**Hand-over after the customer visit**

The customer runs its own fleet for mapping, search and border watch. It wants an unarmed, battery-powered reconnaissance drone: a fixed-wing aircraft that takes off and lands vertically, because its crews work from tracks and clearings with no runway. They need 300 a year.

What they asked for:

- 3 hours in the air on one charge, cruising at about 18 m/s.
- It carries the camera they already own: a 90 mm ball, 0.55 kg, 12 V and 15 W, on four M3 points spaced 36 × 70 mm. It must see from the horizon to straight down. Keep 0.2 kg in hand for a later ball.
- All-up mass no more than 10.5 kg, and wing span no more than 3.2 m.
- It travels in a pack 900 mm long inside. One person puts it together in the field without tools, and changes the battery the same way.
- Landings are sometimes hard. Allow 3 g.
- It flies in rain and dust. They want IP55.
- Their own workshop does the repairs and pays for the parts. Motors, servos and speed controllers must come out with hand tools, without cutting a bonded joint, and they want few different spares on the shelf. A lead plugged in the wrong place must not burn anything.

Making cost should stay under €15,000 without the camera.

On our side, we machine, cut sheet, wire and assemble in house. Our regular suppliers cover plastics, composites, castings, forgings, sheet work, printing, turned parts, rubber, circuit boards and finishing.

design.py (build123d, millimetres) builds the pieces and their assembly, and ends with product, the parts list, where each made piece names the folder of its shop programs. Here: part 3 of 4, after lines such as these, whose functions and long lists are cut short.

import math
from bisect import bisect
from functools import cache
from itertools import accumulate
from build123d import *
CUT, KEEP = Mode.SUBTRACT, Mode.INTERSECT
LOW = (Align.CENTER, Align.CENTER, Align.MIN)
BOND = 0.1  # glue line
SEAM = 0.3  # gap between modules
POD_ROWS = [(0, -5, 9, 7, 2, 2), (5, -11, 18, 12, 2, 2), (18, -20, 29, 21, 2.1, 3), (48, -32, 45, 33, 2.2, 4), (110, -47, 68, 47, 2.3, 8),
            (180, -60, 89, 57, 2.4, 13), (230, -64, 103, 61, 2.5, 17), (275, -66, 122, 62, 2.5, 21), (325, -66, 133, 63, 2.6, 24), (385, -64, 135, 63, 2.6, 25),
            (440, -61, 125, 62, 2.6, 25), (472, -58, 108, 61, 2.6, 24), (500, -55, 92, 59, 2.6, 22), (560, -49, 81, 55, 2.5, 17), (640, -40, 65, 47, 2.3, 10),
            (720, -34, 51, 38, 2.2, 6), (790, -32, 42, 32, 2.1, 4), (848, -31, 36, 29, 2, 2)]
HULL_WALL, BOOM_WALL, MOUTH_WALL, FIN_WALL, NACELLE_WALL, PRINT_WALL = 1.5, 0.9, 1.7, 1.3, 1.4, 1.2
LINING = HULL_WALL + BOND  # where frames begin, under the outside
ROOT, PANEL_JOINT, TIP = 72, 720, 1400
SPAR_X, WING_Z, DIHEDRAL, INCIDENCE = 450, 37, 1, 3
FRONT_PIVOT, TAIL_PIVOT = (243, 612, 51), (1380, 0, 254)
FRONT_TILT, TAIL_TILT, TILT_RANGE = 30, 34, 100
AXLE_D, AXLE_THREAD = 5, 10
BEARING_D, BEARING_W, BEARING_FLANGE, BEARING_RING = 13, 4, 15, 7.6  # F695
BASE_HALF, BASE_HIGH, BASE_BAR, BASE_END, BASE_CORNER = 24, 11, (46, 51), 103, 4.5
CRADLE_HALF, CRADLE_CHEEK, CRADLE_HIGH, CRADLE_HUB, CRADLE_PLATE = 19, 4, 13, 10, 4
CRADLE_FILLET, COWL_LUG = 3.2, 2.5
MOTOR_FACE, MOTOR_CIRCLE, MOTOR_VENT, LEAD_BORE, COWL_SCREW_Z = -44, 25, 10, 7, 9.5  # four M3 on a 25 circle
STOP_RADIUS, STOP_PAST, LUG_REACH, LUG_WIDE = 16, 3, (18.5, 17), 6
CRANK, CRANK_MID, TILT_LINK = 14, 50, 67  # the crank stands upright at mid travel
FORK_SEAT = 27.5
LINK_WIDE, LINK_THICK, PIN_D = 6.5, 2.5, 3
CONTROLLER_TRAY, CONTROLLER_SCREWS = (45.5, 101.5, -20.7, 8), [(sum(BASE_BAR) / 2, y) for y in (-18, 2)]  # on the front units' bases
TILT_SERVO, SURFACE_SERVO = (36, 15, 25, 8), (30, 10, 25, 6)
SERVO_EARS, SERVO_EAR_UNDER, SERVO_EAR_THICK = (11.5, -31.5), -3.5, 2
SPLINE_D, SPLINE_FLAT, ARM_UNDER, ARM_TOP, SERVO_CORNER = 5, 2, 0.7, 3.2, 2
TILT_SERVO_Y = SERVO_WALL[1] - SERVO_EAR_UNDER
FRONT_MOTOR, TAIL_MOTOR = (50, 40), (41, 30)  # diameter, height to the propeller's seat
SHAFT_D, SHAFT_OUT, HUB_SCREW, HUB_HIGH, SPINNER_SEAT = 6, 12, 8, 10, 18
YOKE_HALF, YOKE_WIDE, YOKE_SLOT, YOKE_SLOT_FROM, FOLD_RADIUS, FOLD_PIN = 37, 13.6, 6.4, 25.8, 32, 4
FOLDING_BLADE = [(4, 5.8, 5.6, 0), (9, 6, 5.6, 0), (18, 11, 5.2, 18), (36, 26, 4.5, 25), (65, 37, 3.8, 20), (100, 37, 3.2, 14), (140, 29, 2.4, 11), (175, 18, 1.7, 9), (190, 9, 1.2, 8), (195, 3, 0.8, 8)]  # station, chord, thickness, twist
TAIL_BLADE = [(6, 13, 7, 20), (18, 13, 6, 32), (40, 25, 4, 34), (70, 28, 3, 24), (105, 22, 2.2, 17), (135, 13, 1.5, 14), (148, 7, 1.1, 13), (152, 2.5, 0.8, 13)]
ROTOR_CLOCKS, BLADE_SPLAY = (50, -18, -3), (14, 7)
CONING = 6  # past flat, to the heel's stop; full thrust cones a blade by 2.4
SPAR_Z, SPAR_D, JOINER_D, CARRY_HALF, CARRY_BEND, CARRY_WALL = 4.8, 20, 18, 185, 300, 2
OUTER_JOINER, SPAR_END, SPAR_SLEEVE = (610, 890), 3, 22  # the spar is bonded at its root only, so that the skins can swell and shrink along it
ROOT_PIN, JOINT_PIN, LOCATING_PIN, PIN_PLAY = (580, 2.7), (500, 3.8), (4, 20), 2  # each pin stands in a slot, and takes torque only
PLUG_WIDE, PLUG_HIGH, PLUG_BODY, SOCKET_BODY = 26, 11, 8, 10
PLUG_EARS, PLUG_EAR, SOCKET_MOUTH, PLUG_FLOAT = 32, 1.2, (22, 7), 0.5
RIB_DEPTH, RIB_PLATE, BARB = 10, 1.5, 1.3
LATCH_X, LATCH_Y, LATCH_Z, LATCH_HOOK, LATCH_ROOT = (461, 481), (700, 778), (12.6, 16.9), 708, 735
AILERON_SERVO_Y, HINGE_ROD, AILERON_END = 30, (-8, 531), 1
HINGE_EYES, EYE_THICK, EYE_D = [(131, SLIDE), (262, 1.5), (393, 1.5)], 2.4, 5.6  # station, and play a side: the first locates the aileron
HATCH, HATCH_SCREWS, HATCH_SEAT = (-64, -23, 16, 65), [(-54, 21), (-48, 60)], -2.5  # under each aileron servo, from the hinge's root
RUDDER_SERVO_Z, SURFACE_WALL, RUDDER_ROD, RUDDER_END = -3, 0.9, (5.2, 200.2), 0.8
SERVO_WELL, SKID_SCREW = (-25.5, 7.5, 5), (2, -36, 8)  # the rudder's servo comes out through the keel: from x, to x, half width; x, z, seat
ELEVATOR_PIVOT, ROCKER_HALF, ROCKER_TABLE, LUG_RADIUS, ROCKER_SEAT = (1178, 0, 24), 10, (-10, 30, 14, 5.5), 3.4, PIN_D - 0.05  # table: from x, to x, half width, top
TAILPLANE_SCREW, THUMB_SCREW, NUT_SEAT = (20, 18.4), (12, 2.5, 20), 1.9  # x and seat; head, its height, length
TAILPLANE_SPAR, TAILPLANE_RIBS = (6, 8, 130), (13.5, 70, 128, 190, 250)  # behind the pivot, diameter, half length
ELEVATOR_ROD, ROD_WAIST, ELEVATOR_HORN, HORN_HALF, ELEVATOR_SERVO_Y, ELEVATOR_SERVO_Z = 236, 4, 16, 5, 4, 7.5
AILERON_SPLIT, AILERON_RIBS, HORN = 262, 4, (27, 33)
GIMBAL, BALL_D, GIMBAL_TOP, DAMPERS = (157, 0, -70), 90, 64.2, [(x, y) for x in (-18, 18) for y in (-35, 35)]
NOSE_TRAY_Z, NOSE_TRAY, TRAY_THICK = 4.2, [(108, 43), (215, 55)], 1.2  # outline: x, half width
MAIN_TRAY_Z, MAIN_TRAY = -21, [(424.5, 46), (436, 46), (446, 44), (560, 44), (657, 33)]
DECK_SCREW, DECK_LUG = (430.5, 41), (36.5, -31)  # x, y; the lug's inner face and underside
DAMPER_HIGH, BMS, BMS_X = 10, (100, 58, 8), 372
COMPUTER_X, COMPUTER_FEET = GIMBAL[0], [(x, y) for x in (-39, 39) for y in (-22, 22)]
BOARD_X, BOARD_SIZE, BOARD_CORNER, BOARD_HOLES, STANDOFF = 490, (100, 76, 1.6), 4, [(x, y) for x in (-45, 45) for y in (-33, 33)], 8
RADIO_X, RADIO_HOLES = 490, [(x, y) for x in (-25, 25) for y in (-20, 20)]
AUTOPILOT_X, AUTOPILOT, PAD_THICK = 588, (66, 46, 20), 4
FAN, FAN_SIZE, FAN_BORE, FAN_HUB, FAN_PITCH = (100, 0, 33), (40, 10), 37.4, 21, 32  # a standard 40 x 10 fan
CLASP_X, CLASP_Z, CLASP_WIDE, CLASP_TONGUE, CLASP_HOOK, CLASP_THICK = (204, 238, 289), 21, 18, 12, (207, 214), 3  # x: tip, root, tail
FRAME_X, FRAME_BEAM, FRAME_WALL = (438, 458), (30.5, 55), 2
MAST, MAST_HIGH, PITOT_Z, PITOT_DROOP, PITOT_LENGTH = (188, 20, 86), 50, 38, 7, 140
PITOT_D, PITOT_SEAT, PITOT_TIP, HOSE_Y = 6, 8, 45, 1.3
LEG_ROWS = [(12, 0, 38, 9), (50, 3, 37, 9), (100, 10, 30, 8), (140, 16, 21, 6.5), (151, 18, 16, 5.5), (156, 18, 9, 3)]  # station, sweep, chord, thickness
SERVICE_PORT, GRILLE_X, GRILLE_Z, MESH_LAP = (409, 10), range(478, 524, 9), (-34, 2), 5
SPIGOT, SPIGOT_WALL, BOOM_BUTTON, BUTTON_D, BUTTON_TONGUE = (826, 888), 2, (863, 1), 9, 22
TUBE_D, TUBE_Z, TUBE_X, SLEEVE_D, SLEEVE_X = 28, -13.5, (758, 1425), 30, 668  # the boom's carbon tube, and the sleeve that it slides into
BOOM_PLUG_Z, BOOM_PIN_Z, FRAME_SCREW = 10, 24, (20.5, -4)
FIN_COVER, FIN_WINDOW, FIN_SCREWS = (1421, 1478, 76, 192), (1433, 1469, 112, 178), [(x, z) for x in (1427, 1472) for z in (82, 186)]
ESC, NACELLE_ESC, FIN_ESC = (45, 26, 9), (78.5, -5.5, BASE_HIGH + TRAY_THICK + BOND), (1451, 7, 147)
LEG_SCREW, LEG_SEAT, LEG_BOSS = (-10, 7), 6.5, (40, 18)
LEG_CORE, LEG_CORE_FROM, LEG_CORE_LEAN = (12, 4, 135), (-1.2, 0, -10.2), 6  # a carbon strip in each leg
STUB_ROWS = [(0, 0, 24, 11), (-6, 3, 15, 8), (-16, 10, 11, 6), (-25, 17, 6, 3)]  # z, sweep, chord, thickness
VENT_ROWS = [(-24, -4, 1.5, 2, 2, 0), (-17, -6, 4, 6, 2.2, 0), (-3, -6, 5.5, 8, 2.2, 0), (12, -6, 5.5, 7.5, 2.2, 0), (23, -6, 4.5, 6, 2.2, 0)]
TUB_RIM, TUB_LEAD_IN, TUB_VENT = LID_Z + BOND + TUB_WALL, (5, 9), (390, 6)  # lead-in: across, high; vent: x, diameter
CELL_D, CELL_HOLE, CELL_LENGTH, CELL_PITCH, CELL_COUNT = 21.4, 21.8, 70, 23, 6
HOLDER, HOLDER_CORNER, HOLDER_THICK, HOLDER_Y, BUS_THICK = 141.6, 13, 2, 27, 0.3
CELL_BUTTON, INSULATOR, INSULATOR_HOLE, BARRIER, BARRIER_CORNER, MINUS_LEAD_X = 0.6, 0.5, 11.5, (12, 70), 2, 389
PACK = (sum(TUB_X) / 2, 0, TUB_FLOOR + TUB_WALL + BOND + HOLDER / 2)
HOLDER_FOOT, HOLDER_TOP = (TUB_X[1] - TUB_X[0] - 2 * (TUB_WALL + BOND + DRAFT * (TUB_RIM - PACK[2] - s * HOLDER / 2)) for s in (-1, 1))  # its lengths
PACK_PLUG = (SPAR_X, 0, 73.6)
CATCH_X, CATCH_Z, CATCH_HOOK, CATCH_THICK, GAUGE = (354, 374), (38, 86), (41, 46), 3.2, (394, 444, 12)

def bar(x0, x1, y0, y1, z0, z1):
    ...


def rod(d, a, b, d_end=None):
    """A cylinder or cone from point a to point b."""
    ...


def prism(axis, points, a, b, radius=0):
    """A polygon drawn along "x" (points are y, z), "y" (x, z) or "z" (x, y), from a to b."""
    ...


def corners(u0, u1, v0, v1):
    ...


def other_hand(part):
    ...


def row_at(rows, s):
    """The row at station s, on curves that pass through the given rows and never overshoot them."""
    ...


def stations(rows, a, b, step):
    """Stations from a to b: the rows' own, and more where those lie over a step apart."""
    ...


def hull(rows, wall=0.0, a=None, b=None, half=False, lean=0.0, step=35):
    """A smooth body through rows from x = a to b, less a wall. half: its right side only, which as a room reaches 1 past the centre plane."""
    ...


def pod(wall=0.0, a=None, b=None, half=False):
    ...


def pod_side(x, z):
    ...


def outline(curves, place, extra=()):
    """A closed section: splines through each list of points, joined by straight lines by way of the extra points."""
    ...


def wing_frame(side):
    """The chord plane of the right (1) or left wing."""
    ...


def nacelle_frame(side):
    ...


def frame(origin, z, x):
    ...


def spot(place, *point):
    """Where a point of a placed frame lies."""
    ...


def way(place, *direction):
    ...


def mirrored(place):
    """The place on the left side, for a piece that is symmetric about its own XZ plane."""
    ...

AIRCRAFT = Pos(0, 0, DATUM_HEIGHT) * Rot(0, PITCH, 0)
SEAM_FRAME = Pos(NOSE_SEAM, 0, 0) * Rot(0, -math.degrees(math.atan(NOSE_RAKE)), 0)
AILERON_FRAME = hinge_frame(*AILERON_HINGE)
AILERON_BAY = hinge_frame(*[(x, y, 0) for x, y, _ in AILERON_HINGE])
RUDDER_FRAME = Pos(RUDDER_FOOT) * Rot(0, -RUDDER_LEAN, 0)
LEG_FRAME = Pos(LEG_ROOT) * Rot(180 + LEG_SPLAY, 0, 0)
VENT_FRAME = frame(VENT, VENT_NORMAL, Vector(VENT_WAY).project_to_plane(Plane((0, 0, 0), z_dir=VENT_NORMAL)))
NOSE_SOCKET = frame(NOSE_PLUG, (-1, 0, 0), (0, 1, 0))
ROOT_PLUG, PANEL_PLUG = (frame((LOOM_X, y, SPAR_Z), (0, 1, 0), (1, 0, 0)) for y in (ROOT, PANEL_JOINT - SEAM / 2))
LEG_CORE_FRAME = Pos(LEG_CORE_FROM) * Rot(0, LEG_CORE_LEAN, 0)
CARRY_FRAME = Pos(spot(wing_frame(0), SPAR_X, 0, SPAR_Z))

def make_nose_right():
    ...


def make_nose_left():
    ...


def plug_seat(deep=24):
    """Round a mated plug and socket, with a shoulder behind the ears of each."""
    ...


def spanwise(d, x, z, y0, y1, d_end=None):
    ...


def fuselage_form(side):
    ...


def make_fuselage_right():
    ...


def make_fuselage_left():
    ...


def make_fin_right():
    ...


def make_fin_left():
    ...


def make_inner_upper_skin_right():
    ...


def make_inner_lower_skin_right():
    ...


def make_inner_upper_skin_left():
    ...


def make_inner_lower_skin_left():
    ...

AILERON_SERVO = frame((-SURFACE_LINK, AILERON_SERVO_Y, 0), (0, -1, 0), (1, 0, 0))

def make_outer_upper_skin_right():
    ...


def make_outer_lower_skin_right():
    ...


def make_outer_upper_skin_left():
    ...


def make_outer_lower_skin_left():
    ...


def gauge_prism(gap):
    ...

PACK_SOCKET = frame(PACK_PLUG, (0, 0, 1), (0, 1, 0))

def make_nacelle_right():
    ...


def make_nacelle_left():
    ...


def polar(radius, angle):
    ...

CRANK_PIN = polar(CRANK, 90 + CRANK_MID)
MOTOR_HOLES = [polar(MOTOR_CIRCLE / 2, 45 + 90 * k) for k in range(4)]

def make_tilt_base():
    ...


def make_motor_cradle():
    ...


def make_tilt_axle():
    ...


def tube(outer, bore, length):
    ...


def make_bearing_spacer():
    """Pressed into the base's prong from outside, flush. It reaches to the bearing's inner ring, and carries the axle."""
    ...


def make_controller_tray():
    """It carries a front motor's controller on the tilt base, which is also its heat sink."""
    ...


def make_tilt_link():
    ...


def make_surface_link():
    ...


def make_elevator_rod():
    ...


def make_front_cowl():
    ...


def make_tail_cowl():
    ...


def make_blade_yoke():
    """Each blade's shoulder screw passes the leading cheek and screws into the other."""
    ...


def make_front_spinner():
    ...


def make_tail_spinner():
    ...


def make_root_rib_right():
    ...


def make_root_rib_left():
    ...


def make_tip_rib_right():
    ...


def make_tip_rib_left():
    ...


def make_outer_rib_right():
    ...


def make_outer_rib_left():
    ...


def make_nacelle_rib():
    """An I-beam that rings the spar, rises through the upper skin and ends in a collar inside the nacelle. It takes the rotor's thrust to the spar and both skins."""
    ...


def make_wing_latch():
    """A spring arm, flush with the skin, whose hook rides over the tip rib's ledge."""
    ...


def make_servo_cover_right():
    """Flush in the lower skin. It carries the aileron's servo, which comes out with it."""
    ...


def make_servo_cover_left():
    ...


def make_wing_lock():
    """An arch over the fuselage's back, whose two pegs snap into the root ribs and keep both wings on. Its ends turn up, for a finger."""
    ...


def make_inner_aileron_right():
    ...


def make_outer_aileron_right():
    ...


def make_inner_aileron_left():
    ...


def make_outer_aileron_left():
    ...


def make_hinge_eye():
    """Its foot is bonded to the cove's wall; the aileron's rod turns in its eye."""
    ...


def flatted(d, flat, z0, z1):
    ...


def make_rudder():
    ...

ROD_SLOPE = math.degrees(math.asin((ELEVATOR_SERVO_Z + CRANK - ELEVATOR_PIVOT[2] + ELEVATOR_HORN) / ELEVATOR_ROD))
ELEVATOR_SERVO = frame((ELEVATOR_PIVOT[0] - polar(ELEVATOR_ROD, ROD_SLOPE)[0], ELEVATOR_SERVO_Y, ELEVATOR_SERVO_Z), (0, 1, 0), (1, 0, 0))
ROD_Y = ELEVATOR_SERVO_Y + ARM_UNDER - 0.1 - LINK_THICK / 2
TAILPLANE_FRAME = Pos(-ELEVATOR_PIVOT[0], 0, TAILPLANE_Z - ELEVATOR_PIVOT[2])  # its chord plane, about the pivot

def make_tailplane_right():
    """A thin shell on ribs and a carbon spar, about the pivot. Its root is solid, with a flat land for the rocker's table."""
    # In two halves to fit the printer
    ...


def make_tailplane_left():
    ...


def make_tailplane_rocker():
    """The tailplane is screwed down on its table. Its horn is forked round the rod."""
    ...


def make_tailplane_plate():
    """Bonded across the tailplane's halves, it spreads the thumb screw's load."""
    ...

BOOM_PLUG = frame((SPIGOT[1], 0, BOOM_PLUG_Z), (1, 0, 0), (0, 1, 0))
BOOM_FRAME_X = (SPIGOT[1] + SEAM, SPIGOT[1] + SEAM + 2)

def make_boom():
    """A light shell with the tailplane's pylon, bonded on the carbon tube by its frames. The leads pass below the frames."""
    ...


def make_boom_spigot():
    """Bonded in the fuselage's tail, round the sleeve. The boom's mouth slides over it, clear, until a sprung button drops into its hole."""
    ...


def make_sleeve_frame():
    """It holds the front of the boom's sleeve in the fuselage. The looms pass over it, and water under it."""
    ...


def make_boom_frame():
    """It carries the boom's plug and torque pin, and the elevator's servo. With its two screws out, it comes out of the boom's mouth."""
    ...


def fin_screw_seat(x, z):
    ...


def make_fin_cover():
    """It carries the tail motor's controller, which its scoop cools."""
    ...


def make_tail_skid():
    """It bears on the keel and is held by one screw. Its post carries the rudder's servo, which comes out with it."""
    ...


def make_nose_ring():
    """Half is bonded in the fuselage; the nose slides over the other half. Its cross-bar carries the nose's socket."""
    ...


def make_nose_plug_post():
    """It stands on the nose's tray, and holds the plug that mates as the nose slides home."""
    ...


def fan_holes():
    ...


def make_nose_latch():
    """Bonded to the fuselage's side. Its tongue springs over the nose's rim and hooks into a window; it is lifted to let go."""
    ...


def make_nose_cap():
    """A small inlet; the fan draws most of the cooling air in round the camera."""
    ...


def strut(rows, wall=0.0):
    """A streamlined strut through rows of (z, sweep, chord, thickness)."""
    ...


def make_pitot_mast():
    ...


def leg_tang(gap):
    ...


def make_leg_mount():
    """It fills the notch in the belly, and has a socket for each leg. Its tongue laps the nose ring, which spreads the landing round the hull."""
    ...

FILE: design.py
def make_leg():
    """A fairing round a bonded carbon strip, which bears the landing. One piece serves both sides; its length sets the parked pitch."""
    place, (_, sweep, chord, thick), (wide, deep, length) = AIRCRAFT * LEG_FRAME, LEG_ROWS[-1], LEG_CORE
    heel = math.hypot(chord * way(place, 1, 0, 0).Z, thick * way(place, 0, 1, 0).Z) / 2
    foot = (heel - spot(place, sweep, 0, 0).Z) / way(place, 0, 0, 1).Z
    with BuildPart() as part:
        add(strut([*LEG_ROWS[:-1], (foot, sweep, chord, thick)]))
        add(leg_tang(0) & bar(-20, 20, -20, 20, -20, LEG_ROWS[0][0]))
        add(LEG_CORE_FRAME * bar(-wide / 2 - BOND, wide / 2 + BOND, -deep / 2 - BOND, deep / 2 + BOND, -3, length + 0.5), mode=CUT)
        add(spanwise(2.3, *LEG_SCREW, -10, 10), mode=CUT)
    return part.part


def make_spar_frame():
    """The fuselage hangs from the carry-through by this frame, which also carries the battery's socket and the main tray's two screws."""
    (x0, x1), (low, top), centre = FRAME_X, FRAME_BEAM, CARRY_FRAME.position
    (x, y), (inner, foot), front = DECK_SCREW, DECK_LUG, MAIN_TRAY[0][0]
    lining = pod(LINING, front - 2, x1 + 2)
    outside = lining & bar(x0, x1, -70, 70, foot, PACK_PLUG[2])
    inside = pod(LINING + FRAME_WALL, x0 - 1, x1 + 1)
    lugs = [lining & bar(front, x0, s * inner, s * 70, foot, MAIN_TRAY_Z) for s in (1, -1)]
    haunch = [(70, foot - 1), (70, low - 48), (50, low)]  # under each end of the beam
    rooms = [inside & prism("x", haunch + [(-u, z) for u, z in haunch[::-1]], 0, 500)]
    rooms += [inside & bar(0, 500, s * (PLUG_EARS / 2 + 1.6), s * 70, top, 90) for s in (1, -1)]
    rooms += [bar(0, 500, s * 14, s * 40, low + FRAME_WALL, top - FRAME_WALL) for s in (1, -1)]
    with BuildPart() as part:
        add(outside)
        add(rooms, mode=CUT)
        add(lugs)
        add([rod(2.3, (x, s * y, foot), (x, s * y, MAIN_TRAY_Z)) for s in (1, -1)], mode=CUT)
        for out in (-70, 0, 70):
            with BuildSketch(Plane.XZ.offset(out)):
                with Locations((centre.X + 10, centre.Z + abs(out) * math.tan(math.radians(DIHEDRAL)))):
                    SlotCenterToCenter(20, JOINER_D + 0.2)  # the carry-through's seat, open to the rear
        loft(ruled=True, mode=CUT)
        add(PACK_SOCKET * plug_seat(SOCKET_BODY + BOND), mode=CUT)
        add(bar(SPAR_X - 5, x1, -10, 10, top - 0.5, PACK_PLUG[2] - SOCKET_BODY), mode=CUT)  # for the battery leads
    return part.part


def make_carry_through():
    """Bent in the middle to the dihedral; each end goes into a wing's spar."""
    tangent = CARRY_BEND * math.tan(math.radians(DIHEDRAL))
    end, near = polar(CARRY_HALF, DIHEDRAL), polar(tangent, DIHEDRAL)
    with BuildPart() as part:
        with BuildLine(Plane.YZ) as path:
            Line((-end[0], end[1]), (-near[0], near[1]))
            RadiusArc((-near[0], near[1]), near, -CARRY_BEND)
            Line(near, end)
        with BuildSketch(Plane((0, -end[0], end[1]), z_dir=(0, end[0], -end[1]))):
            Circle(JOINER_D / 2)
            Circle(JOINER_D / 2 - CARRY_WALL, mode=CUT)
        sweep(path=path.wire())
        chamfer([face.outer_wire().edge() for face in part.faces().filter_by(GeomType.PLANE)], 0.5)
    return part.part


def make_air_outlet_right():
    """A hood over three holes in the fuselage's back, open to the rear."""
    body = VENT_FRAME.inverse() * fuselage_form(1)[0]
    with BuildPart() as part:
        add(hull(VENT_ROWS, step=10))
        add(hull(VENT_ROWS, PRINT_WALL, -16, step=10), mode=CUT)
        add(Pos(0, 0, BOND) * body, mode=CUT)
    return part.part


def make_air_outlet_left():
    return other_hand(make_air_outlet_right())


def tray(edge, holes, windows):
    """A flat plate: its half outline, round holes (x, y, diameter) and windows (x, y, length, width)."""
    with BuildPart() as part:
        with BuildSketch() as plate:
            Polygon(*[(x, -y) for x, y in edge], *edge[::-1], align=None)
            fillet([v for v in plate.vertices() if v.X in (edge[0][0], edge[-1][0])], 4)
            for x, y, d in holes:
                with Locations((x, y)):
                    Circle(d / 2, mode=CUT)
            for x, y, length, wide in windows:
                with Locations((x, y)):
                    RectangleRounded(length, wide, 4, mode=CUT)
        extrude(amount=TRAY_THICK)
    return part.part


def around(x, offsets):
    return [(x + dx, y) for dx, y in offsets]


def make_nose_tray():
    holes = [(*at, 3.2) for at in around(GIMBAL[0], DAMPERS) + around(COMPUTER_X, COMPUTER_FEET)]
    return tray(NOSE_TRAY, holes, [(COMPUTER_X, 0, 64, 44)])


def make_main_tray():
    """With the nose and the battery off and two screws out, it slides forward into the battery's bay, where its leads, which have service loops, are plugged."""
    holes = [(*at, 3.2) for at in around(BOARD_X, BOARD_HOLES) + around(RADIO_X, RADIO_HOLES) + [(DECK_SCREW[0], s * DECK_SCREW[1]) for s in (1, -1)]]
    return tray(MAIN_TRAY, holes, [(RADIO_X, 0, 36, 56), (546, 0, 14, 44), (638, 0, 22, 44)])


def make_power_board():
    with BuildPart() as part:
        with BuildSketch():
            RectangleRounded(*BOARD_SIZE[:2], BOARD_CORNER)
            with Locations(*BOARD_HOLES):
                Circle(1.6, mode=CUT)
        extrude(amount=BOARD_SIZE[2])
    return part.part

# ---------------------------------------------------------------- battery

def make_cell_holder():
    """Its ends follow the tub's draft, so that it is bonded to the floor and to both end walls."""
    foot, top, half = HOLDER_FOOT / 2, HOLDER_TOP / 2, HOLDER / 2
    with BuildPart() as part:
        with BuildSketch() as blank:
            Polygon((-foot, -half), (foot, -half), (top, half), (-top, half), align=None)
            fillet(blank.vertices(), HOLDER_CORNER)
            with GridLocations(CELL_PITCH, CELL_PITCH, CELL_COUNT, CELL_COUNT):
                Circle(CELL_HOLE / 2, mode=CUT)
        extrude(amount=HOLDER_THICK)
    return part.part


def insulator_holes():
    """(x, y, diameter): the button of each plus end passes, and the whole can of each minus end."""
    middle = (CELL_COUNT - 1) / 2
    return [(round((i - middle) * CELL_PITCH, 2), round((j - middle) * CELL_PITCH, 2), CELL_HOLE if (i + j // 3) % 2 else INSULATOR_HOLE)
            for i in range(CELL_COUNT) for j in range(CELL_COUNT)]


def make_pole_insulator():
    """It lies on the cans' shoulders at the plus ends, under the buses. The same sheet serves both faces."""
    with BuildPart() as part:
        with BuildSketch():
            RectangleRounded(HOLDER, HOLDER, HOLDER_CORNER)
            for x, y, d in insulator_holes():
                with Locations((x, y)):
                    Circle(d / 2, mode=CUT)
        extrude(amount=INSULATOR)
    return part.part


def make_lead_barrier():
    """It lies on an upper bus, under a lead that comes up from the lower half."""
    with BuildPart() as part:
        with BuildSketch():
            RectangleRounded(*BARRIER, BARRIER_CORNER)
        extrude(amount=INSULATOR)
    return part.part


def bus(columns, rows):
    """A connector across so many cells, slit over each for the two weld points."""
    with BuildPart() as part:
        with BuildSketch():
            RectangleRounded(columns * CELL_PITCH - 8, rows * CELL_PITCH - 8, 3)
            with GridLocations(CELL_PITCH, CELL_PITCH, columns, rows):
                SlotOverall(8, 1.2, rotation=90, mode=CUT)
        extrude(amount=BUS_THICK)
    return part.part


def make_series_bus():
    return bus(2, CELL_COUNT // 2)


def make_end_bus():
    return bus(1, CELL_COUNT // 2)


def make_bridge_bus():
    return bus(1, CELL_COUNT)


def make_gauge_window():
    outside, room = pod(0, 180, 560), pod(HULL_WALL, 180, 560)
    with BuildPart() as part:
        add(gauge_prism(BOND) & outside)
        add(room, mode=CUT)
    return part.part


def make_battery_catch():
    """Bonded to the lid, it reaches down the fuselage's side and hooks into a window. Its lip is lifted to let go."""
    (x0, x1), (low, top), (hook_low, hook_top) = CATCH_X, CATCH_Z, CATCH_HOOK
    flank = lambda z: max(pod_side(x, z) for x in (x0, (x0 + x1) / 2, x1)) + BOND
    zs = [low + (top - low) * k / 6 for k in range(7)]
    section = outline([[(flank(z), z) for z in zs], [(flank(z) + CATCH_THICK, z) for z in zs[::-1]]], lambda y, z: ((x0 - x1) / 2, y, z))
    tip, grip = flank(hook_top) - BOND - BARB, (x1 - x0) / 2 - 3.3
    back, lip = flank(hook_low) + 0.6, flank(low)
    with BuildPart() as part:
        add(Solid.extrude(Face(section), (x1 - x0, 0, 0)))
        add(prism("x", [(tip, hook_top - 0.05), (tip, hook_top - 1.5), (back - 0.4, hook_low + 0.3), (back, hook_low + 0.3), (back, hook_top - 0.05)], -grip, grip))
        add(prism("x", [(lip, low), (lip + CATCH_THICK, low), (lip + CATCH_THICK + 1.5, low - 3), (lip + 2.5, low - 3)], (x0 - x1) / 2, (x1 - x0) / 2))
    return part.part


# ---------------------------------------------------------------- bought parts

def screw(d, length, head, high, key, dome=0.0, point=0.0):
    with BuildPart() as part:
        with BuildSketch(Plane.XZ):
            tip = point or 0.12 * d
            Polygon((0, -length), (d / 2 - (0.4 * d if point else tip), -length), (d / 2, tip - length), (d / 2, 0), (head / 2, 0), (head / 2, high * (1 - dome) - 0.2),
                    (head / 2 - 0.2 - dome * head / 4, high), (0, high), align=None)
        revolve(axis=Axis.Z)
        with BuildSketch(Plane.XY.offset(high)):
            RegularPolygon(key / 2, 6, major_radius=False)
        extrude(amount=-0.6 * high, mode=CUT)
    return part.part


def cap_screw(length):
    return screw(3, length, 5.5, 3, 2.5)


def button_screw(length):
    return screw(3, length, 5.7, 1.65, 2, 0.7)


def make_motor_screw():
    return cap_screw(8)


def make_hub_screw():
    return cap_screw(14)


def make_spinner_screw():
    return cap_screw(12)


def make_cowl_screw():
    return screw(2.5, 6, 4.5, 2.5, 2)


def make_controller_screw():
    return make_cowl_screw()


def make_fork_screw():
    return button_screw(12)


def make_servo_screw():
    return button_screw(5)


def make_tray_screw():
    return button_screw(5)


def make_cover_screw():
    return screw(2.2, 9.5, 4.2, 1.8, 1.5, 0.4, 1.8)


def make_leg_screw():
    return screw(2.9, 9.5, 5.5, 2.4, 2, 0.4, 2.3)


def make_deck_screw():
    return make_leg_screw()


def make_frame_screw():
    return make_leg_screw()


def make_fan_screw():
    return screw(4.2, 9.5, 8, 3.5, 3, 0.4, 3.3)


def make_thumb_screw():
    head, high, length = THUMB_SCREW
    with BuildPart() as part:
        Cylinder(head / 2, high, align=LOW)
        chamfer(part.edges().filter_by(GeomType.CIRCLE), 0.3)
        with PolarLocations(head / 2, 34):
            Box(0.6, 0.6, 2 * high, rotation=(0, 0, 45), mode=CUT)  # the knurl
        add(rod(3, (0, 0, 0), (0, 0, -length)))
        chamfer(part.faces().sort_by(Axis.Z)[0].edges(), 0.3)
    return part.part


def make_rocker_nut():
    flats, high = 5.5, 2.4
    with BuildPart() as part:
        with BuildSketch():
            RegularPolygon(flats / 2, 6, major_radius=False)
            Circle(1.5, mode=CUT)
        extrude(amount=high)
    return part.part


def shoulder_screw(d, shoulder, thread, length, neck, head, high):
    with BuildPart() as part:
        Cylinder(d / 2, shoulder, align=LOW)
        add([rod(head, (0, 0, shoulder), (0, 0, shoulder + high)), rod(0.73 * thread, (0, 0, 0), (0, 0, -neck)), rod(thread, (0, 0, -neck), (0, 0, -length))])
        with BuildSketch(Plane.XY.offset(shoulder + high)):
            RegularPolygon(d / 4, 6, major_radius=False)
        extrude(amount=-high / 2, mode=CUT)
    return part.part


def make_blade_screw():
    return shoulder_screw(FOLD_PIN, 10, 3, 4, 0.5, 6, 3)


def make_link_screw():
    return shoulder_screw(PIN_D, LINK_THICK + 0.2, 2, 2.5, 0.3, 5, 1.6)


def dowel(d, length):
    with BuildPart() as part:
        Cylinder(d / 2, length, align=LOW)
        chamfer(part.edges().filter_by(GeomType.CIRCLE), d / 10)
    return part.part


def make_crank_pin():
    return dowel(PIN_D, 10)


def make_tilt_pin():
    return dowel(PIN_D, 8)


def make_pivot_pin():
    return dowel(PIN_D, 2 * ROCKER_TABLE[2])


def make_locating_pin():
    return dowel(*LOCATING_PIN)


def make_standoff():
    flats = 5.5
    with BuildPart() as part:
        Cylinder(0.59 * flats, STANDOFF, align=LOW)
        chamfer(part.edges().filter_by(GeomType.CIRCLE), 0.08 * flats)
        with BuildSketch():
            RegularPolygon(flats / 2, 6, major_radius=False, rotation=30)
        extrude(amount=STANDOFF, mode=KEEP)
        Cylinder(1.5, STANDOFF, align=LOW, mode=CUT)
    return part.part


def make_bearing_outer_ring():
    with BuildPart() as part:
        Cylinder(BEARING_D / 2, BEARING_W, align=LOW)
        add(rod(BEARING_FLANGE, (0, 0, BEARING_W - 1), (0, 0, BEARING_W)))
        Cylinder(BEARING_RING / 2 + 0.05, BEARING_W, align=LOW, mode=CUT)
    return part.part


def make_bearing_inner_ring():
    return tube(BEARING_RING, AXLE_D, BEARING_W)


def make_spar():
    return tube(SPAR_D, JOINER_D + BOND, PANEL_JOINT - SPAR_END - ROOT - SEAM)


def make_joiner():
    return tube(JOINER_D, JOINER_D - 2, OUTER_JOINER[1] - OUTER_JOINER[0])


def make_hinge_rod():
    return dowel(PIN_D, HINGE_ROD[1] - HINGE_ROD[0])


def make_rudder_rod():
    return dowel(PIN_D, RUDDER_ROD[1] - RUDDER_ROD[0])


def make_boom_tube():
    return tube(TUBE_D, TUBE_D - 2, TUBE_X[1] - TUBE_X[0])


def make_boom_sleeve():
    return tube(SLEEVE_D, TUBE_D + BOND, SPIGOT[1] - SLEEVE_X)


def make_tailplane_spar():
    _, d, half = TAILPLANE_SPAR
    return tube(d, d - 2, 2 * half)


def make_pitot_tube():
    """One bore is open to the front; the other ends at the static holes behind the tip."""
    length, static = PITOT_LENGTH - PITOT_SEAT - 5, PITOT_LENGTH - PITOT_SEAT - PITOT_TIP - 12
    with BuildPart() as part:
        Cylinder(PITOT_D / 2, length, align=LOW)
        for y, end in ((-HOSE_Y, length), (HOSE_Y, static + 1)):
            add(rod(1.6, (0, y, -3), (0, y, 0)))  # a hose's nipple
            add(rod(1, (0, y, -3), (0, y, end)), mode=CUT)
        add([rod(PITOT_D - 2, (0, 0, length - 5), (0, 0, length)), rod(0.8, (-4, HOSE_Y, static), (4, HOSE_Y, static))], mode=CUT)
    return part.part


def make_leg_core():
    with BuildPart() as part:
        Box(*LEG_CORE, align=LOW)
    return part.part


def servo(size, ears=()):
    """The case; its output stands on the origin."""
    length, wide, high, output = size
    with BuildPart() as part:
        with BuildSketch():
            with Locations((output - length / 2, 0)):
                RectangleRounded(length, wide, SERVO_CORNER)
        extrude(amount=-high)
        if ears:
            with BuildSketch(Plane.XY.offset(SERVO_EAR_UNDER)):
                with Locations((sum(ears) / 2, 0)):
                    RectangleRounded(ears[0] - ears[1] + 6, wide - 4, SERVO_CORNER)
                with Locations(*[(x, 0) for x in ears]):
                    Circle(1.6, mode=CUT)
            extrude(amount=SERVO_EAR_THICK)
        add(rod(SPLINE_D + 0.04, (0, 0, -4.1), (0, 0, 0)), mode=CUT)
    return part.part


def make_tilt_servo():
    return servo(TILT_SERVO, SERVO_EARS)


def make_surface_servo():
    return servo(SURFACE_SERVO)


def servo_arm():
    with BuildPart() as part:
        with BuildSketch(Plane.XY.offset(ARM_UNDER)):
            Circle(4)
            Polygon((0, -4), (CRANK, -2.8), (CRANK, 2.8), (0, 4), align=None)
            with Locations((CRANK, 0)):
                Circle(2.8)
                Circle(1, mode=CUT)
        extrude(amount=ARM_TOP - ARM_UNDER)
        add(rod(SPLINE_D, (0, 0, -4), (0, 0, ARM_UNDER)))
    return part.part


def make_tilt_servo_arm():
    return servo_arm()


def make_surface_servo_arm():
    return servo_arm()


def make_rudder_servo_shaft():
    with BuildPart() as part:
        add([rod(SPLINE_D, (0, 0, -4), (0, 0, -RUDDER_SERVO_Z)), flatted(SPLINE_D, SPLINE_FLAT, -RUDDER_SERVO_Z, RUDDER_ROD[0] - RUDDER_SERVO_Z)])
    return part.part


def stator(size):
    d, high = size
    with BuildPart() as part:
        Cylinder(d / 2 - 1, 7, align=LOW)
        Cylinder(d / 2 - 3.5, high - 6.5, align=LOW)
        add(rod(SHAFT_D + 0.04, (0, 0, 0.8), (0, 0, high)), mode=CUT)
        with Locations(*MOTOR_HOLES):
            Cylinder(1.5, 6, align=LOW, mode=CUT)
    return part.part


def bell(size):
    d, high = size
    with BuildPart() as part:
        add(rod(d, (0, 0, 7.5), (0, 0, high)))
        chamfer(part.edges().sort_by(Axis.Z)[-1], 1.5)
        Cylinder(d / 2 - 3, high - 6, align=LOW, mode=CUT)
        with BuildSketch(Plane.XY.offset(high)):
            with PolarLocations(d / 2 - 6.5, 6, start_angle=30):
                Circle(2.5)
        extrude(amount=-6, mode=CUT)
        add(rod(SHAFT_D, (0, 0, 1), (0, 0, high + SHAFT_OUT)))
        add([rod(3, (x, 0, high), (x, 0, high - 5.5)) for x in (HUB_SCREW, -HUB_SCREW)], mode=CUT)
        add(rod(3, (0, 0, high + SHAFT_OUT), (0, 0, high + SHAFT_OUT - 8)), mode=CUT)
    return part.part


def make_cable_bush():
    with BuildPart() as part:
        Cylinder(MOTOR_VENT / 2 + 1, 1.5, align=LOW)
        add(rod(MOTOR_VENT + 0.1, (0, 0, 0), (0, 0, 0.5 - CRADLE_PLATE)))
        Cylinder(LEAD_BORE / 2, 2 * CRADLE_PLATE, mode=CUT)
    return part.part


def make_front_stator():
    return stator(FRONT_MOTOR)


def make_front_bell():
    return bell(FRONT_MOTOR)


def make_tail_stator():
    return stator(TAIL_MOTOR)


def make_tail_bell():
    return bell(TAIL_MOTOR)


def blade(rows):
    """Along x, for a rotor that turns anticlockwise about z."""
    sections = [row_at(rows, s) for s in stations(rows, rows[0][0], rows[-1][0], 15)]
    wires = []
    for s, chord, thick, twist in sections:
        plane = Plane((s, 0, 0), x_dir=(0, *polar(1, twist)), z_dir=(1, 0, 0))
        faces = [[(chord * u, thick * v) for k in range(7) for u, v in [polar(0.5, start + 30 * k)]] for start in (0, 180)]
        wires.append(outline(faces, lambda u, v: plane.from_local_coords((u, v))))
    return Solid.make_loft(wires)


def make_right_blade():
    with BuildPart() as part:
        add(blade(FOLDING_BLADE))
        with BuildSketch(Plane.XZ):
            with Locations((2.7, 0)):
                SlotCenterToCenter(5.4, 9)
            Circle(FOLD_PIN / 2 + 0.02, mode=CUT)
        extrude(amount=YOKE_SLOT / 2 - 0.05, both=True)
        add(Rot(0, CONING, 0) * bar(YOKE_SLOT_FROM - FOLD_RADIUS + 0.03, -3, -0.9, 0.9, 0, 3))  # the heel, clear of the yoke in flight
    return part.part


def make_left_blade():
    return other_hand(make_right_blade())


def make_tail_propeller():
    one = Pos(0, 0, HUB_HIGH / 2) * blade(TAIL_BLADE)
    with BuildPart() as part:
        Cylinder(HUB_SCREW + 4, HUB_HIGH, align=LOW)
        add([one, Rot(0, 0, 180) * one])
        Cylinder(SHAFT_D / 2 + 0.02, HUB_HIGH, align=LOW, mode=CUT)
        with GridLocations(2 * HUB_SCREW, 0, 2, 1):
            Cylinder(1.6, HUB_HIGH, align=LOW, mode=CUT)
    return part.part


def module(length, wide, high, fins=0, feet=()):
    """A cased electronic unit on z = 0, with cooling fins on top and tapped feet."""
    with BuildPart() as part:
        with BuildSketch():
            RectangleRounded(length, wide, 2)
        extrude(amount=high)
        if fins:
            with Locations((0, 0, high - high / 4)):
                with GridLocations(0, wide / (fins + 1), 1, fins):
                    Box(length, wide / (fins + 1) / 2, high / 4, align=LOW, mode=CUT)
        for x, y in feet:
            add(rod(3, (x, y, 0), (x, y, 5)), mode=CUT)
    return part.part


def make_motor_controller():
    return module(*ESC, 5)


def make_computer():
    return module(87, 54, 28, 9, COMPUTER_FEET)


def make_radio():
    return module(62, 50, 16, 8, RADIO_HOLES)


def make_autopilot():
    return module(*AUTOPILOT)


def make_foam_pad():
    return module(*AUTOPILOT[:2], PAD_THICK)


def make_satellite_receiver():
    return module(35, 35, 10)


def make_battery_manager():
    with BuildPart() as part:
        add(module(*BMS))
        with Locations(*[(GAUGE[0] - BMS_X + 5 + 5 * k, 0, BMS[2]) for k in range(5)]):
            Box(2.5, 8, 4, align=LOW)  # the charge lamps, under the lid's window
    return part.part


def make_fan_frame():
    """Air leaves by the face with the struts."""
    side, deep = FAN_SIZE
    with BuildPart() as part:
        with BuildSketch():
            RectangleRounded(side, side, 3.4)
            Circle(FAN_BORE / 2, mode=CUT)
            with Locations(*fan_holes()):
                Circle(1.7, mode=CUT)
        extrude(amount=deep)
        Cylinder(FAN_HUB / 2, 2, align=LOW)
        with PolarLocations((FAN_BORE + FAN_HUB) / 4, 3, start_angle=-90):
            Box((FAN_BORE - FAN_HUB) / 2 + 1, 3.8, 2, align=LOW)
    return part.part


def make_fan_rotor():
    low, top, tip = 2, FAN_SIZE[1] - 0.5, FAN_BORE / 2 - 1.2
    with BuildPart() as part:
        add(rod(FAN_HUB - 1, (0, 0, low), (0, 0, top)))
        with Locations((0, 0, (low + top) / 2 + 0.2)):
            with PolarLocations((FAN_HUB / 2 - 2 + tip) / 2, 7):
                Box(tip - FAN_HUB / 2 + 2, 8.5, 0.7, rotation=(42, 0, 0))
    return part.part


def make_grille_mesh_right():
    """A self-adhesive patch, which lets the air out and keeps rain from the power board."""
    x0, x1 = GRILLE_X[0] - MESH_LAP, GRILLE_X[-1] + 3 + MESH_LAP
    with BuildPart() as part:
        add(pod(-0.4, x0 - 10, x1 + 10) & prism("y", corners(x0, x1, GRILLE_Z[0] - MESH_LAP, GRILLE_Z[1] + MESH_LAP), 10, 70, 4))
        add(pod(-BOND, x0 - 10, x1 + 10), mode=CUT)
    return part.part


def make_grille_mesh_left():
    return other_hand(make_grille_mesh_right())


def make_vent_patch():
    with BuildPart() as part:
        Cylinder(TUB_VENT[1] / 2 + 4, 0.3, align=LOW)
    return part.part


def make_belly_sensor():
    with BuildPart() as part:
        Box(40, 24, 12, align=LOW)
        with GridLocations(18, 0, 2, 1):
            Cylinder(6, 1, align=LOW, mode=CUT)
    return part.part


def make_whip_antenna():
    with BuildPart() as part:
        add(strut([(-0.1, 0, 20, 14), (-12, 3, 16, 11), (-24, 8, 12, 8), (-28, 9, 7, 4)]))
        add(rod(6, (0, 0, -2), (0, 0, 8)))
    return part.part


def make_stub_antenna():
    with BuildPart() as part:
        add(strut(STUB_ROWS))
        add(rod(6, (0, 0, -1), (0, 0, 4.4)))
    return part.part


def make_service_socket():
    with BuildPart() as part:
        add([rod(17, (0, 0, 0), (0, 0, 2)), rod(14, (0, 0, -10), (0, 0, 0))])
        with BuildSketch(Plane.XY.offset(2)):
            SlotOverall(8.4, 2.6)  # USB-C
        extrude(amount=-6, mode=CUT)
    return part.part


def make_power_button():
    with BuildPart() as part:
        Cylinder(9, 2, align=LOW)
        chamfer(part.edges().sort_by(Axis.Z)[-1], 0.8)
        add([rod(12, (0, 0, 0), (0, 0, 2.3)), rod(16, (0, 0, 0), (0, 0, -15)), rod(14, (0, 0, -15), (0, 0, -26))])
        add([bar(x - 0.25, x + 0.25, -1.4, 1.4, -33, -26) for x in (-4, 0, 4)])
    return part.part


def make_button_nut():
    with BuildPart() as part:
        with BuildSketch():
            RegularPolygon(9, 6, major_radius=False)
            Circle(8, mode=CUT)
        extrude(amount=-3)
    return part.part


def make_socket():
    """Its mouth is a funnel, and its contacts float, so that the guides of a joint carry all the load."""
    with BuildPart() as part:
        add([bar(-PLUG_WIDE / 2, PLUG_WIDE / 2, -PLUG_HIGH / 2, PLUG_HIGH / 2, -SOCKET_BODY, 0), bar(-PLUG_EARS / 2, PLUG_EARS / 2, -PLUG_HIGH / 2, PLUG_HIGH / 2, -PLUG_EAR, 0)])
        with BuildSketch():
            Rectangle(*SOCKET_MOUTH)
        extrude(amount=-6.2, mode=CUT)
        chamfer(part.faces().sort_by(Axis.Z)[-1].inner_wires()[0].edges(), 1.4)
    return part.part


def make_plug():
    with BuildPart() as part:
        with BuildSketch(Plane.XY.offset(SEAM)):
            Rectangle(*[size - 2 * PLUG_FLOAT for size in SOCKET_MOUTH])
        extrude(amount=-6 - SEAM)
        chamfer(part.edges().group_by(Axis.Z)[0], 1.2)
        add([bar(-wide / 2, wide / 2, -PLUG_HIGH / 2, PLUG_HIGH / 2, SEAM, SEAM + deep) for wide, deep in ((PLUG_WIDE, PLUG_BODY), (PLUG_EARS, PLUG_EAR))])
    return part.part


def make_cell():
    with BuildPart() as part:
        Cylinder(CELL_D / 2, CELL_LENGTH - CELL_BUTTON, align=LOW)
        Cylinder(CELL_D / 4, CELL_LENGTH, align=LOW)
    return part.part


def make_damper():
    with BuildPart() as part:
        Cylinder(5, DAMPER_HIGH, align=LOW)
        add(rod(3, (0, 0, 0), (0, 0, -3.5)))
        add(rod(3, (0, 0, DAMPER_HIGH), (0, 0, DAMPER_HIGH - 4.5)), mode=CUT)
    return part.part


def make_gimbal_base():
    with BuildPart() as part:
        with BuildSketch(Plane.XY.offset(GIMBAL_TOP)):
            RectangleRounded(50, 82, 6)
            with Locations(*DAMPERS):
                Circle(1.5, mode=CUT)
        extrude(amount=-4)
        add(rod(60, (0, 0, BALL_D / 2 + 4), (0, 0, GIMBAL_TOP - 4)))
        add(rod(12.04, (0, 0, 0), (0, 0, GIMBAL_TOP - 6)), mode=CUT)
    return part.part


def make_gimbal_yoke():
    radius = BALL_D / 2
    with BuildPart() as part:
        with BuildSketch(Plane.XZ):
            with BuildLine():
                RadiusArc((0, -radius), (radius, 0), -radius)
                Polyline((radius, 0), (radius, radius - 6), (radius - 9, radius + 3.5), (6, radius + 3.5), (6, radius + 12), (0, radius + 12), (0, -radius))
            make_face()
        revolve(axis=Axis.Z)
        add(spanwise(BALL_D + 1, 0, 0, -30.3, 30.3), mode=CUT)
        add(spanwise(10.04, 0, 0, -36.2, 36.2), mode=CUT)
    return part.part


def make_camera_ball():
    with BuildPart() as part:
        Sphere(BALL_D / 2, rotation=(90, 0, 0))
        Box(BALL_D, 60, BALL_D, mode=KEEP)
        add(spanwise(10, 0, 0, -36, 36))
        add([rod(d, (-BALL_D / 2, y, 0), (-33, y, 0)) for d, y in ((26, -11), (18, 15))], mode=CUT)  # daylight and thermal windows
    return part.part


# ---------------------------------------------------------------- places

def up(x, y, z, direction, along=None):
    """A place at that point whose z axis has that direction."""
    return frame((x, y, z), direction, along or ((0, 1, 0) if direction[0] else (1, 0, 0)))


def linkage(case, arm_angle, link_angle, inside=False):
    """Places of a servo, its arm, the link and the link's screw."""
    tip = case * Pos(*polar(CRANK, arm_angle))
    seat = tip * (Pos(0, 0, ARM_UNDER) * Rot(0, 0, link_angle) * Rot(180, 0, 0) if inside else Pos(0, 0, ARM_TOP) * Rot(0, 0, link_angle))
    return case, case * Rot(0, 0, arm_angle), seat * Pos(0, 0, 0.1), seat


def each(part, places):
    return [place * part for place in places]


def both(place):
    return [AIRCRAFT * place, AIRCRAFT * mirrored(place)]


SIDES, RIGHT, AFT, FORE, UP, DOWN = (1, -1), (0, 1, 0), (1, 0, 0), (-1, 0, 0), (0, 0, 1), (0, 0, -1)
TILTS = (FRONT_TILT, FRONT_TILT, TAIL_TILT)
WINGS = both(wing_frame(1))
BASES = [*both(nacelle_frame(1)), AIRCRAFT * Pos(TAIL_PIVOT)]
PODS = [base * Rot(0, tilt, 0) for base, tilt in zip(BASES, TILTS)]
MOTORS = [pod_place * up(MOTOR_FACE, 0, 0, FORE) for pod_place in PODS]
BELLS = [motor * Rot(0, 0, clock) for motor, clock in zip(MOTORS, ROTOR_CLOCKS)]
HUBS = [place * Pos(0, 0, size[1]) for place, size in zip(BELLS, (FRONT_MOTOR, FRONT_MOTOR, TAIL_MOTOR))]
FOLDS = [hub * Rot(0, 0, turn) * Pos(FOLD_RADIUS, 0, HUB_HIGH / 2) for hub in HUBS[:2] for turn in (0, 180)]
FOLDED = [90 - splay for splay in BLADE_SPLAY]
TILT_DRIVES = [linkage(base * up(TILT_LINK, TILT_SERVO_Y, 0, RIGHT, FORE), 90 - CRANK_MID + tilt, 0) for base, tilt in zip(BASES, TILTS)]
AILERONS = both(wing_frame(1) * AILERON_FRAME)
SURFACE_DRIVES = [*zip(*map(both, linkage(wing_frame(1) * AILERON_FRAME * AILERON_SERVO, -90, 0))), linkage(AIRCRAFT * ELEVATOR_SERVO, -90, ROD_SLOPE, True)]
RUDDER, ROCKER = AIRCRAFT * RUDDER_FRAME, AIRCRAFT * Pos(ELEVATOR_PIVOT)
TILT_PINS = [place * up(CRANK_PIN[0], CRADLE_HALF, CRANK_PIN[1], (0, -1, 0)) for place in PODS]
CRANK_PINS = [*[place * up(0, s * HORN[1], -CRANK, (0, -s, 0)) for place, s in zip(AILERONS, SIDES)], ROCKER * up(0, ROD_Y - HORN_HALF, -ELEVATOR_HORN, RIGHT)]
LOCATING_PINS = [*[p for (x, z), y in ((ROOT_PIN, ROOT), (JOINT_PIN, PANEL_JOINT)) for p in both(wing_frame(1) * up(x, y - 8.5, z, RIGHT))],
                 AIRCRAFT * up(SPIGOT[1] - 8.5, 0, BOOM_PIN_Z, AFT)]
BEARINGS = [place * up(0, s * (CRADLE_HALF + 1 - BEARING_W), 0, (0, s, 0)) for place in PODS for s in SIDES]
CONNECTORS = [*both(wing_frame(1) * ROOT_PLUG), *both(wing_frame(1) * PANEL_PLUG), AIRCRAFT * BOOM_PLUG, AIRCRAFT * PACK_SOCKET, AIRCRAFT * NOSE_SOCKET]
COVER_SCREWS = [*[AIRCRAFT * up(x, fin_screw_seat(x, z), z, RIGHT) for x, z in FIN_SCREWS],
                *[both(wing_frame(1) * AILERON_BAY * up(*at, HATCH_SEAT, DOWN))[k] for k in (0, 1) for at in HATCH_SCREWS],
                RUDDER * up(SKID_SCREW[0], -SKID_SCREW[2], SKID_SCREW[1], (0, -1, 0))]
LEGS, CAMERA, MAST_PLACE, CELLS = both(LEG_FRAME), AIRCRAFT * Pos(GIMBAL), AIRCRAFT * Pos(MAST), AIRCRAFT * Pos(PACK)
NOSE_DECK, MAIN_DECK = AIRCRAFT * Pos(0, 0, NOSE_TRAY_Z), AIRCRAFT * Pos(0, 0, MAIN_TRAY_Z)
TRAY_SCREWS = [*[NOSE_DECK * Pos(*at, TRAY_THICK) for at in around(GIMBAL[0], DAMPERS)], *[NOSE_DECK * up(*at, 0, DOWN) for at in around(COMPUTER_X, COMPUTER_FEET)],
               *[MAIN_DECK * Pos(*at, TRAY_THICK) for at in around(RADIO_X, RADIO_HOLES)], *[MAIN_DECK * up(*at, 0, DOWN) for at in around(BOARD_X, BOARD_HOLES)],
               *[MAIN_DECK * Pos(*at, TRAY_THICK + STANDOFF + BOARD_SIZE[2]) for at in around(BOARD_X, BOARD_HOLES)]]

# Cells lie across the pack, three in parallel up each half column. The series runs forward along the upper half and back along the lower.
CELL_GRID = [(column, row) for column in range(CELL_COUNT) for row in range(CELL_COUNT)]
BUS_SPOTS = {"Series bus": [(column + 0.5, row, 1 - 2 * (column % 2)) for row in (1, 4) for column in range(CELL_COUNT - 1)], "End bus": [(5, 1, -1), (5, 4, -1)], "Bridge bus": [(0, 2.5, -1)]}
TAP_SHIFT = (-2, 8)  # of the balance leads from their buses' middles, in the lower and the upper half
BARRIER_SPOTS = [(column + TAP_SHIFT[0] / CELL_PITCH, side) for column, row, side in BUS_SPOTS["Series bus"] if row == 1] + [((MINUS_LEAD_X - PACK[0]) / CELL_PITCH + 2.5, -1)]


def pack_place(column, row, y, side):
    middle = (CELL_COUNT - 1) / 2
    return CELLS * up((column - middle) * CELL_PITCH, y, (row - middle) * CELL_PITCH, (0, side, 0))


def plus_side(column, row):
    return 1 if (column + row // 3) % 2 else -1


def cell_place(column, row):
    plus = plus_side(column, row)
    return pack_place(column, row, -plus * CELL_LENGTH / 2, plus)


def bus_places(name):
    return [pack_place(column, row, side * CELL_LENGTH / 2, side) for column, row, side in BUS_SPOTS[name]]


if __name__ == "__main__":
    assembly = Compound(children=[
        AIRCRAFT * make_nose_right(),  # Nose right-1
        AIRCRAFT * make_nose_left(),  # Nose left-1
        AIRCRAFT * make_fuselage_right(),  # Fuselage right-1
        AIRCRAFT * make_fuselage_left(),  # Fuselage left-1
        AIRCRAFT * make_boom(),  # Boom-1
        AIRCRAFT * make_fin_right(),  # Fin right-1
        AIRCRAFT * make_fin_left(),  # Fin left-1
        AIRCRAFT * up(TUBE_X[0], 0, TUBE_Z, AFT) * make_boom_tube(),  # Boom tube-1
        AIRCRAFT * up(SLEEVE_X, 0, TUBE_Z, AFT) * make_boom_sleeve(),  # Boom sleeve-1
        AIRCRAFT * make_sleeve_frame(),  # Sleeve frame-1
        WINGS[0] * make_inner_upper_skin_right(),  # Inner upper skin right-1
        WINGS[0] * make_inner_lower_skin_right(),  # Inner lower skin right-1
        WINGS[0] * make_outer_upper_skin_right(),  # Outer upper skin right-1
        WINGS[0] * make_outer_lower_skin_right(),  # Outer lower skin right-1
        WINGS[1] * make_inner_upper_skin_left(),  # Inner upper skin left-1
        WINGS[1] * make_inner_lower_skin_left(),  # Inner lower skin left-1
        WINGS[1] * make_outer_upper_skin_left(),  # Outer upper skin left-1
        WINGS[1] * make_outer_lower_skin_left(),  # Outer lower skin left-1
        WINGS[0] * make_root_rib_right(),  # Root rib right-1
        WINGS[0] * make_tip_rib_right(),  # Tip rib right-1
        WINGS[0] * make_outer_rib_right(),  # Outer rib right-1
        WINGS[1] * make_root_rib_left(),  # Root rib left-1
        WINGS[1] * make_tip_rib_left(),  # Tip rib left-1
        WINGS[1] * make_outer_rib_left(),  # Outer rib left-1
        *each(make_spar(), both(wing_frame(1) * up(SPAR_X, ROOT + SEAM, SPAR_Z, RIGHT))),  # Spar
        *each(make_joiner(), both(wing_frame(1) * up(SPAR_X, OUTER_JOINER[0], SPAR_Z, RIGHT))),  # Joiner
        *each(make_locating_pin(), LOCATING_PINS),  # Locating pin
        *each(make_wing_latch(), [WINGS[0] * Pos(sum(LATCH_X) / 2, 0, 0), WINGS[1] * Pos(sum(LATCH_X) / 2, 0, 0) * Rot(0, 0, 180)]),  # Wing latch
        AIRCRAFT * make_wing_lock(),  # Wing lock-1
        AILERONS[0] * make_inner_aileron_right(),  # Inner aileron right-1

        AILERONS[0] * make_outer_aileron_right(),  # Outer aileron right-1
        AILERONS[1] * make_inner_aileron_left(),  # Inner aileron left-1
        AILERONS[1] * make_outer_aileron_left(),  # Outer aileron left-1
        *each(make_hinge_rod(), both(wing_frame(1) * AILERON_FRAME * up(0, HINGE_ROD[0], 0, RIGHT))),  # Hinge rod
        *each(make_hinge_eye(), [flap * Pos(0, side * s, 0) for flap, side in zip(AILERONS, SIDES) for s, _ in HINGE_EYES]),  # Hinge eye
        *each(make_nacelle_rib(), BASES[:2]),  # Nacelle rib
        *each(make_nacelle_right(), BASES[:2]),  # Nacelle right
        *each(make_nacelle_left(), BASES[:2]),  # Nacelle left
        *each(make_tilt_base(), BASES),  # Tilt base
        *each(make_tilt_axle(), [base * Rot(90, 0, 0) for base in BASES]),  # Tilt axle
        *each(make_bearing_outer_ring(), BEARINGS),  # Bearing outer ring
        *each(make_bearing_inner_ring(), BEARINGS),  # Bearing inner ring
        *each(make_bearing_spacer(), [base * up(0, s * BASE_HALF, 0, (0, -s, 0)) for base in BASES for s in SIDES]),  # Bearing spacer
        *each(make_fork_screw(), [base * up(x, s * FORK_SEAT, 0, (0, s, 0)) for base in BASES for s in SIDES for x in (0, STOP_RADIUS)]),  # Fork screw
        *each(make_motor_cradle(), PODS),  # Motor cradle
        *each(make_front_cowl(), PODS[:2]),  # Front cowl
        PODS[2] * make_tail_cowl(),  # Tail cowl-1
        *each(make_cowl_screw(), [p * up(MOTOR_FACE + CRADLE_PLATE + COWL_LUG, 0, s * COWL_SCREW_Z, AFT) for p in PODS for s in SIDES]),  # Cowl screw
        *each(make_motor_screw(), [p * up(MOTOR_FACE + CRADLE_PLATE, *at, AFT) for p in PODS for at in MOTOR_HOLES]),  # Motor screw
        *each(make_cable_bush(), [p * up(MOTOR_FACE + CRADLE_PLATE, 0, 0, AFT) for p in PODS]),  # Cable bush
        *each(make_front_stator(), MOTORS[:2]),  # Front stator
        MOTORS[2] * make_tail_stator(),  # Tail stator-1
        *each(make_front_bell(), BELLS[:2]),  # Front bell
        BELLS[2] * make_tail_bell(),  # Tail bell-1
        *each(make_blade_yoke(), HUBS[:2]),  # Blade yoke
        HUBS[2] * make_tail_propeller(),  # Tail propeller-1
        *each(make_hub_screw(), [hub * Pos(s * HUB_SCREW, 0, HUB_HIGH) for hub in HUBS for s in SIDES]),  # Hub screw
        *each(make_front_spinner(), HUBS[:2]),  # Front spinner
        HUBS[2] * make_tail_spinner(),  # Tail spinner-1
        *each(make_spinner_screw(), [hub * Pos(0, 0, SPINNER_SEAT) for hub in HUBS]),  # Spinner screw
        *each(make_right_blade(), [fold * Rot(0, FOLDED[0], 0) for fold in FOLDS[:2]]),  # Right blade
        *each(make_left_blade(), [fold * Rot(0, FOLDED[1], 0) for fold in FOLDS[2:]]),  # Left blade
        *each(make_blade_screw(), [fold * up(0, -YOKE_SLOT / 2, 0, RIGHT) for fold in FOLDS]),  # Blade screw
        *each(make_tilt_servo(), [d[0] for d in TILT_DRIVES]),  # Tilt servo
        *each(make_tilt_servo_arm(), [d[1] for d in TILT_DRIVES]),  # Tilt servo arm
        *each(make_tilt_link(), [d[2] for d in TILT_DRIVES]),  # Tilt link
        *each(make_servo_screw(), [d[0] * Pos(x, 0, SERVO_EAR_UNDER + SERVO_EAR_THICK) for d in TILT_DRIVES for x in SERVO_EARS]),  # Servo screw
        *each(make_surface_servo(), [*(d[0] for d in SURFACE_DRIVES), RUDDER * Pos(0, 0, RUDDER_SERVO_Z)]),  # Surface servo
        *each(make_surface_servo_arm(), [d[1] for d in SURFACE_DRIVES]),  # Surface servo arm
        *each(make_surface_link(), [d[2] for d in SURFACE_DRIVES[:2]]),  # Surface link
        SURFACE_DRIVES[2][2] * make_elevator_rod(),  # Elevator rod-1
        *each(make_link_screw(), [d[3] for d in TILT_DRIVES + SURFACE_DRIVES]),  # Link screw
        *each(make_tilt_pin(), TILT_PINS),  # Tilt pin
        *each(make_crank_pin(), CRANK_PINS),  # Crank pin
        *each(make_controller_tray(), [base * Pos(0, 0, BASE_HIGH) for base in BASES[:2]]),  # Controller tray
        *each(make_controller_screw(), [base * Pos(*at, BASE_HIGH + TRAY_THICK) for base in BASES[:2] for at in CONTROLLER_SCREWS]),  # Controller screw
        *each(make_motor_controller(), [*(base * Pos(NACELLE_ESC) for base in BASES[:2]), AIRCRAFT * up(*FIN_ESC, (0, -1, 0), UP)]),  # Motor controller
        RUDDER * make_rudder(),  # Rudder-1
        RUDDER * Pos(0, 0, RUDDER_ROD[0]) * make_rudder_rod(),  # Rudder rod-1
        RUDDER * Pos(0, 0, RUDDER_SERVO_Z) * make_rudder_servo_shaft(),  # Rudder servo shaft-1
        AIRCRAFT * make_fin_cover(),  # Fin cover-1
        WINGS[0] * make_servo_cover_right(),  # Servo cover right-1
        WINGS[1] * make_servo_cover_left(),  # Servo cover left-1
        *each(make_cover_screw(), COVER_SCREWS),  # Cover screw
        AIRCRAFT * make_tail_skid(),  # Tail skid-1
        ROCKER * make_tailplane_right(),  # Tailplane right-1
        ROCKER * make_tailplane_left(),  # Tailplane left-1
        ROCKER * up(TAILPLANE_SPAR[0], -TAILPLANE_SPAR[2], TAILPLANE_FRAME.position.Z, RIGHT) * make_tailplane_spar(),  # Tailplane spar-1
        ROCKER * make_tailplane_rocker(),  # Tailplane rocker-1
        ROCKER * make_tailplane_plate(),  # Tailplane plate-1
        ROCKER * Pos(TAILPLANE_SCREW[0], 0, TAILPLANE_SCREW[1]) * make_thumb_screw(),  # Thumb screw-1
        ROCKER * up(TAILPLANE_SCREW[0], 0, NUT_SEAT, DOWN) * make_rocker_nut(),  # Rocker nut-1
        ROCKER * up(0, -ROCKER_TABLE[2], 0, RIGHT) * make_pivot_pin(),  # Pivot pin-1
        AIRCRAFT * make_boom_frame(),  # Boom frame-1
        *each(make_frame_screw(), both(up(BOOM_FRAME_X[0], *FRAME_SCREW, FORE, UP))),  # Frame screw
        AIRCRAFT * make_boom_spigot(),  # Boom spigot-1
        *each(make_socket(), CONNECTORS),  # Socket
        *each(make_plug(), CONNECTORS),  # Plug
        AIRCRAFT * make_spar_frame(),  # Spar frame-1
        AIRCRAFT * CARRY_FRAME * make_carry_through(),  # Carry-through-1
        AIRCRAFT * make_leg_mount(),  # Leg mount-1
        *each(make_leg(), LEGS),  # Leg
        *each(make_leg_core(), [leg * LEG_CORE_FRAME for leg in LEGS]),  # Leg core
        AIRCRAFT * SEAM_FRAME * make_nose_ring(),  # Nose ring-1
        AIRCRAFT * make_nose_plug_post(),  # Nose plug post-1
        AIRCRAFT * up(0, 0, POD_ROWS[0][5], FORE) * make_nose_cap(),  # Nose cap-1
        *each(make_nose_latch(), [AIRCRAFT * Pos(0, 0, CLASP_Z) * Rot(turn, 0, 0) for turn in (0, 180)]),  # Nose latch
        *each(make_leg_screw(), both(LEG_FRAME * up(LEG_SCREW[0], LEG_SEAT, LEG_SCREW[1], RIGHT))),  # Leg screw
        MAST_PLACE * make_pitot_mast(),  # Pitot mast-1
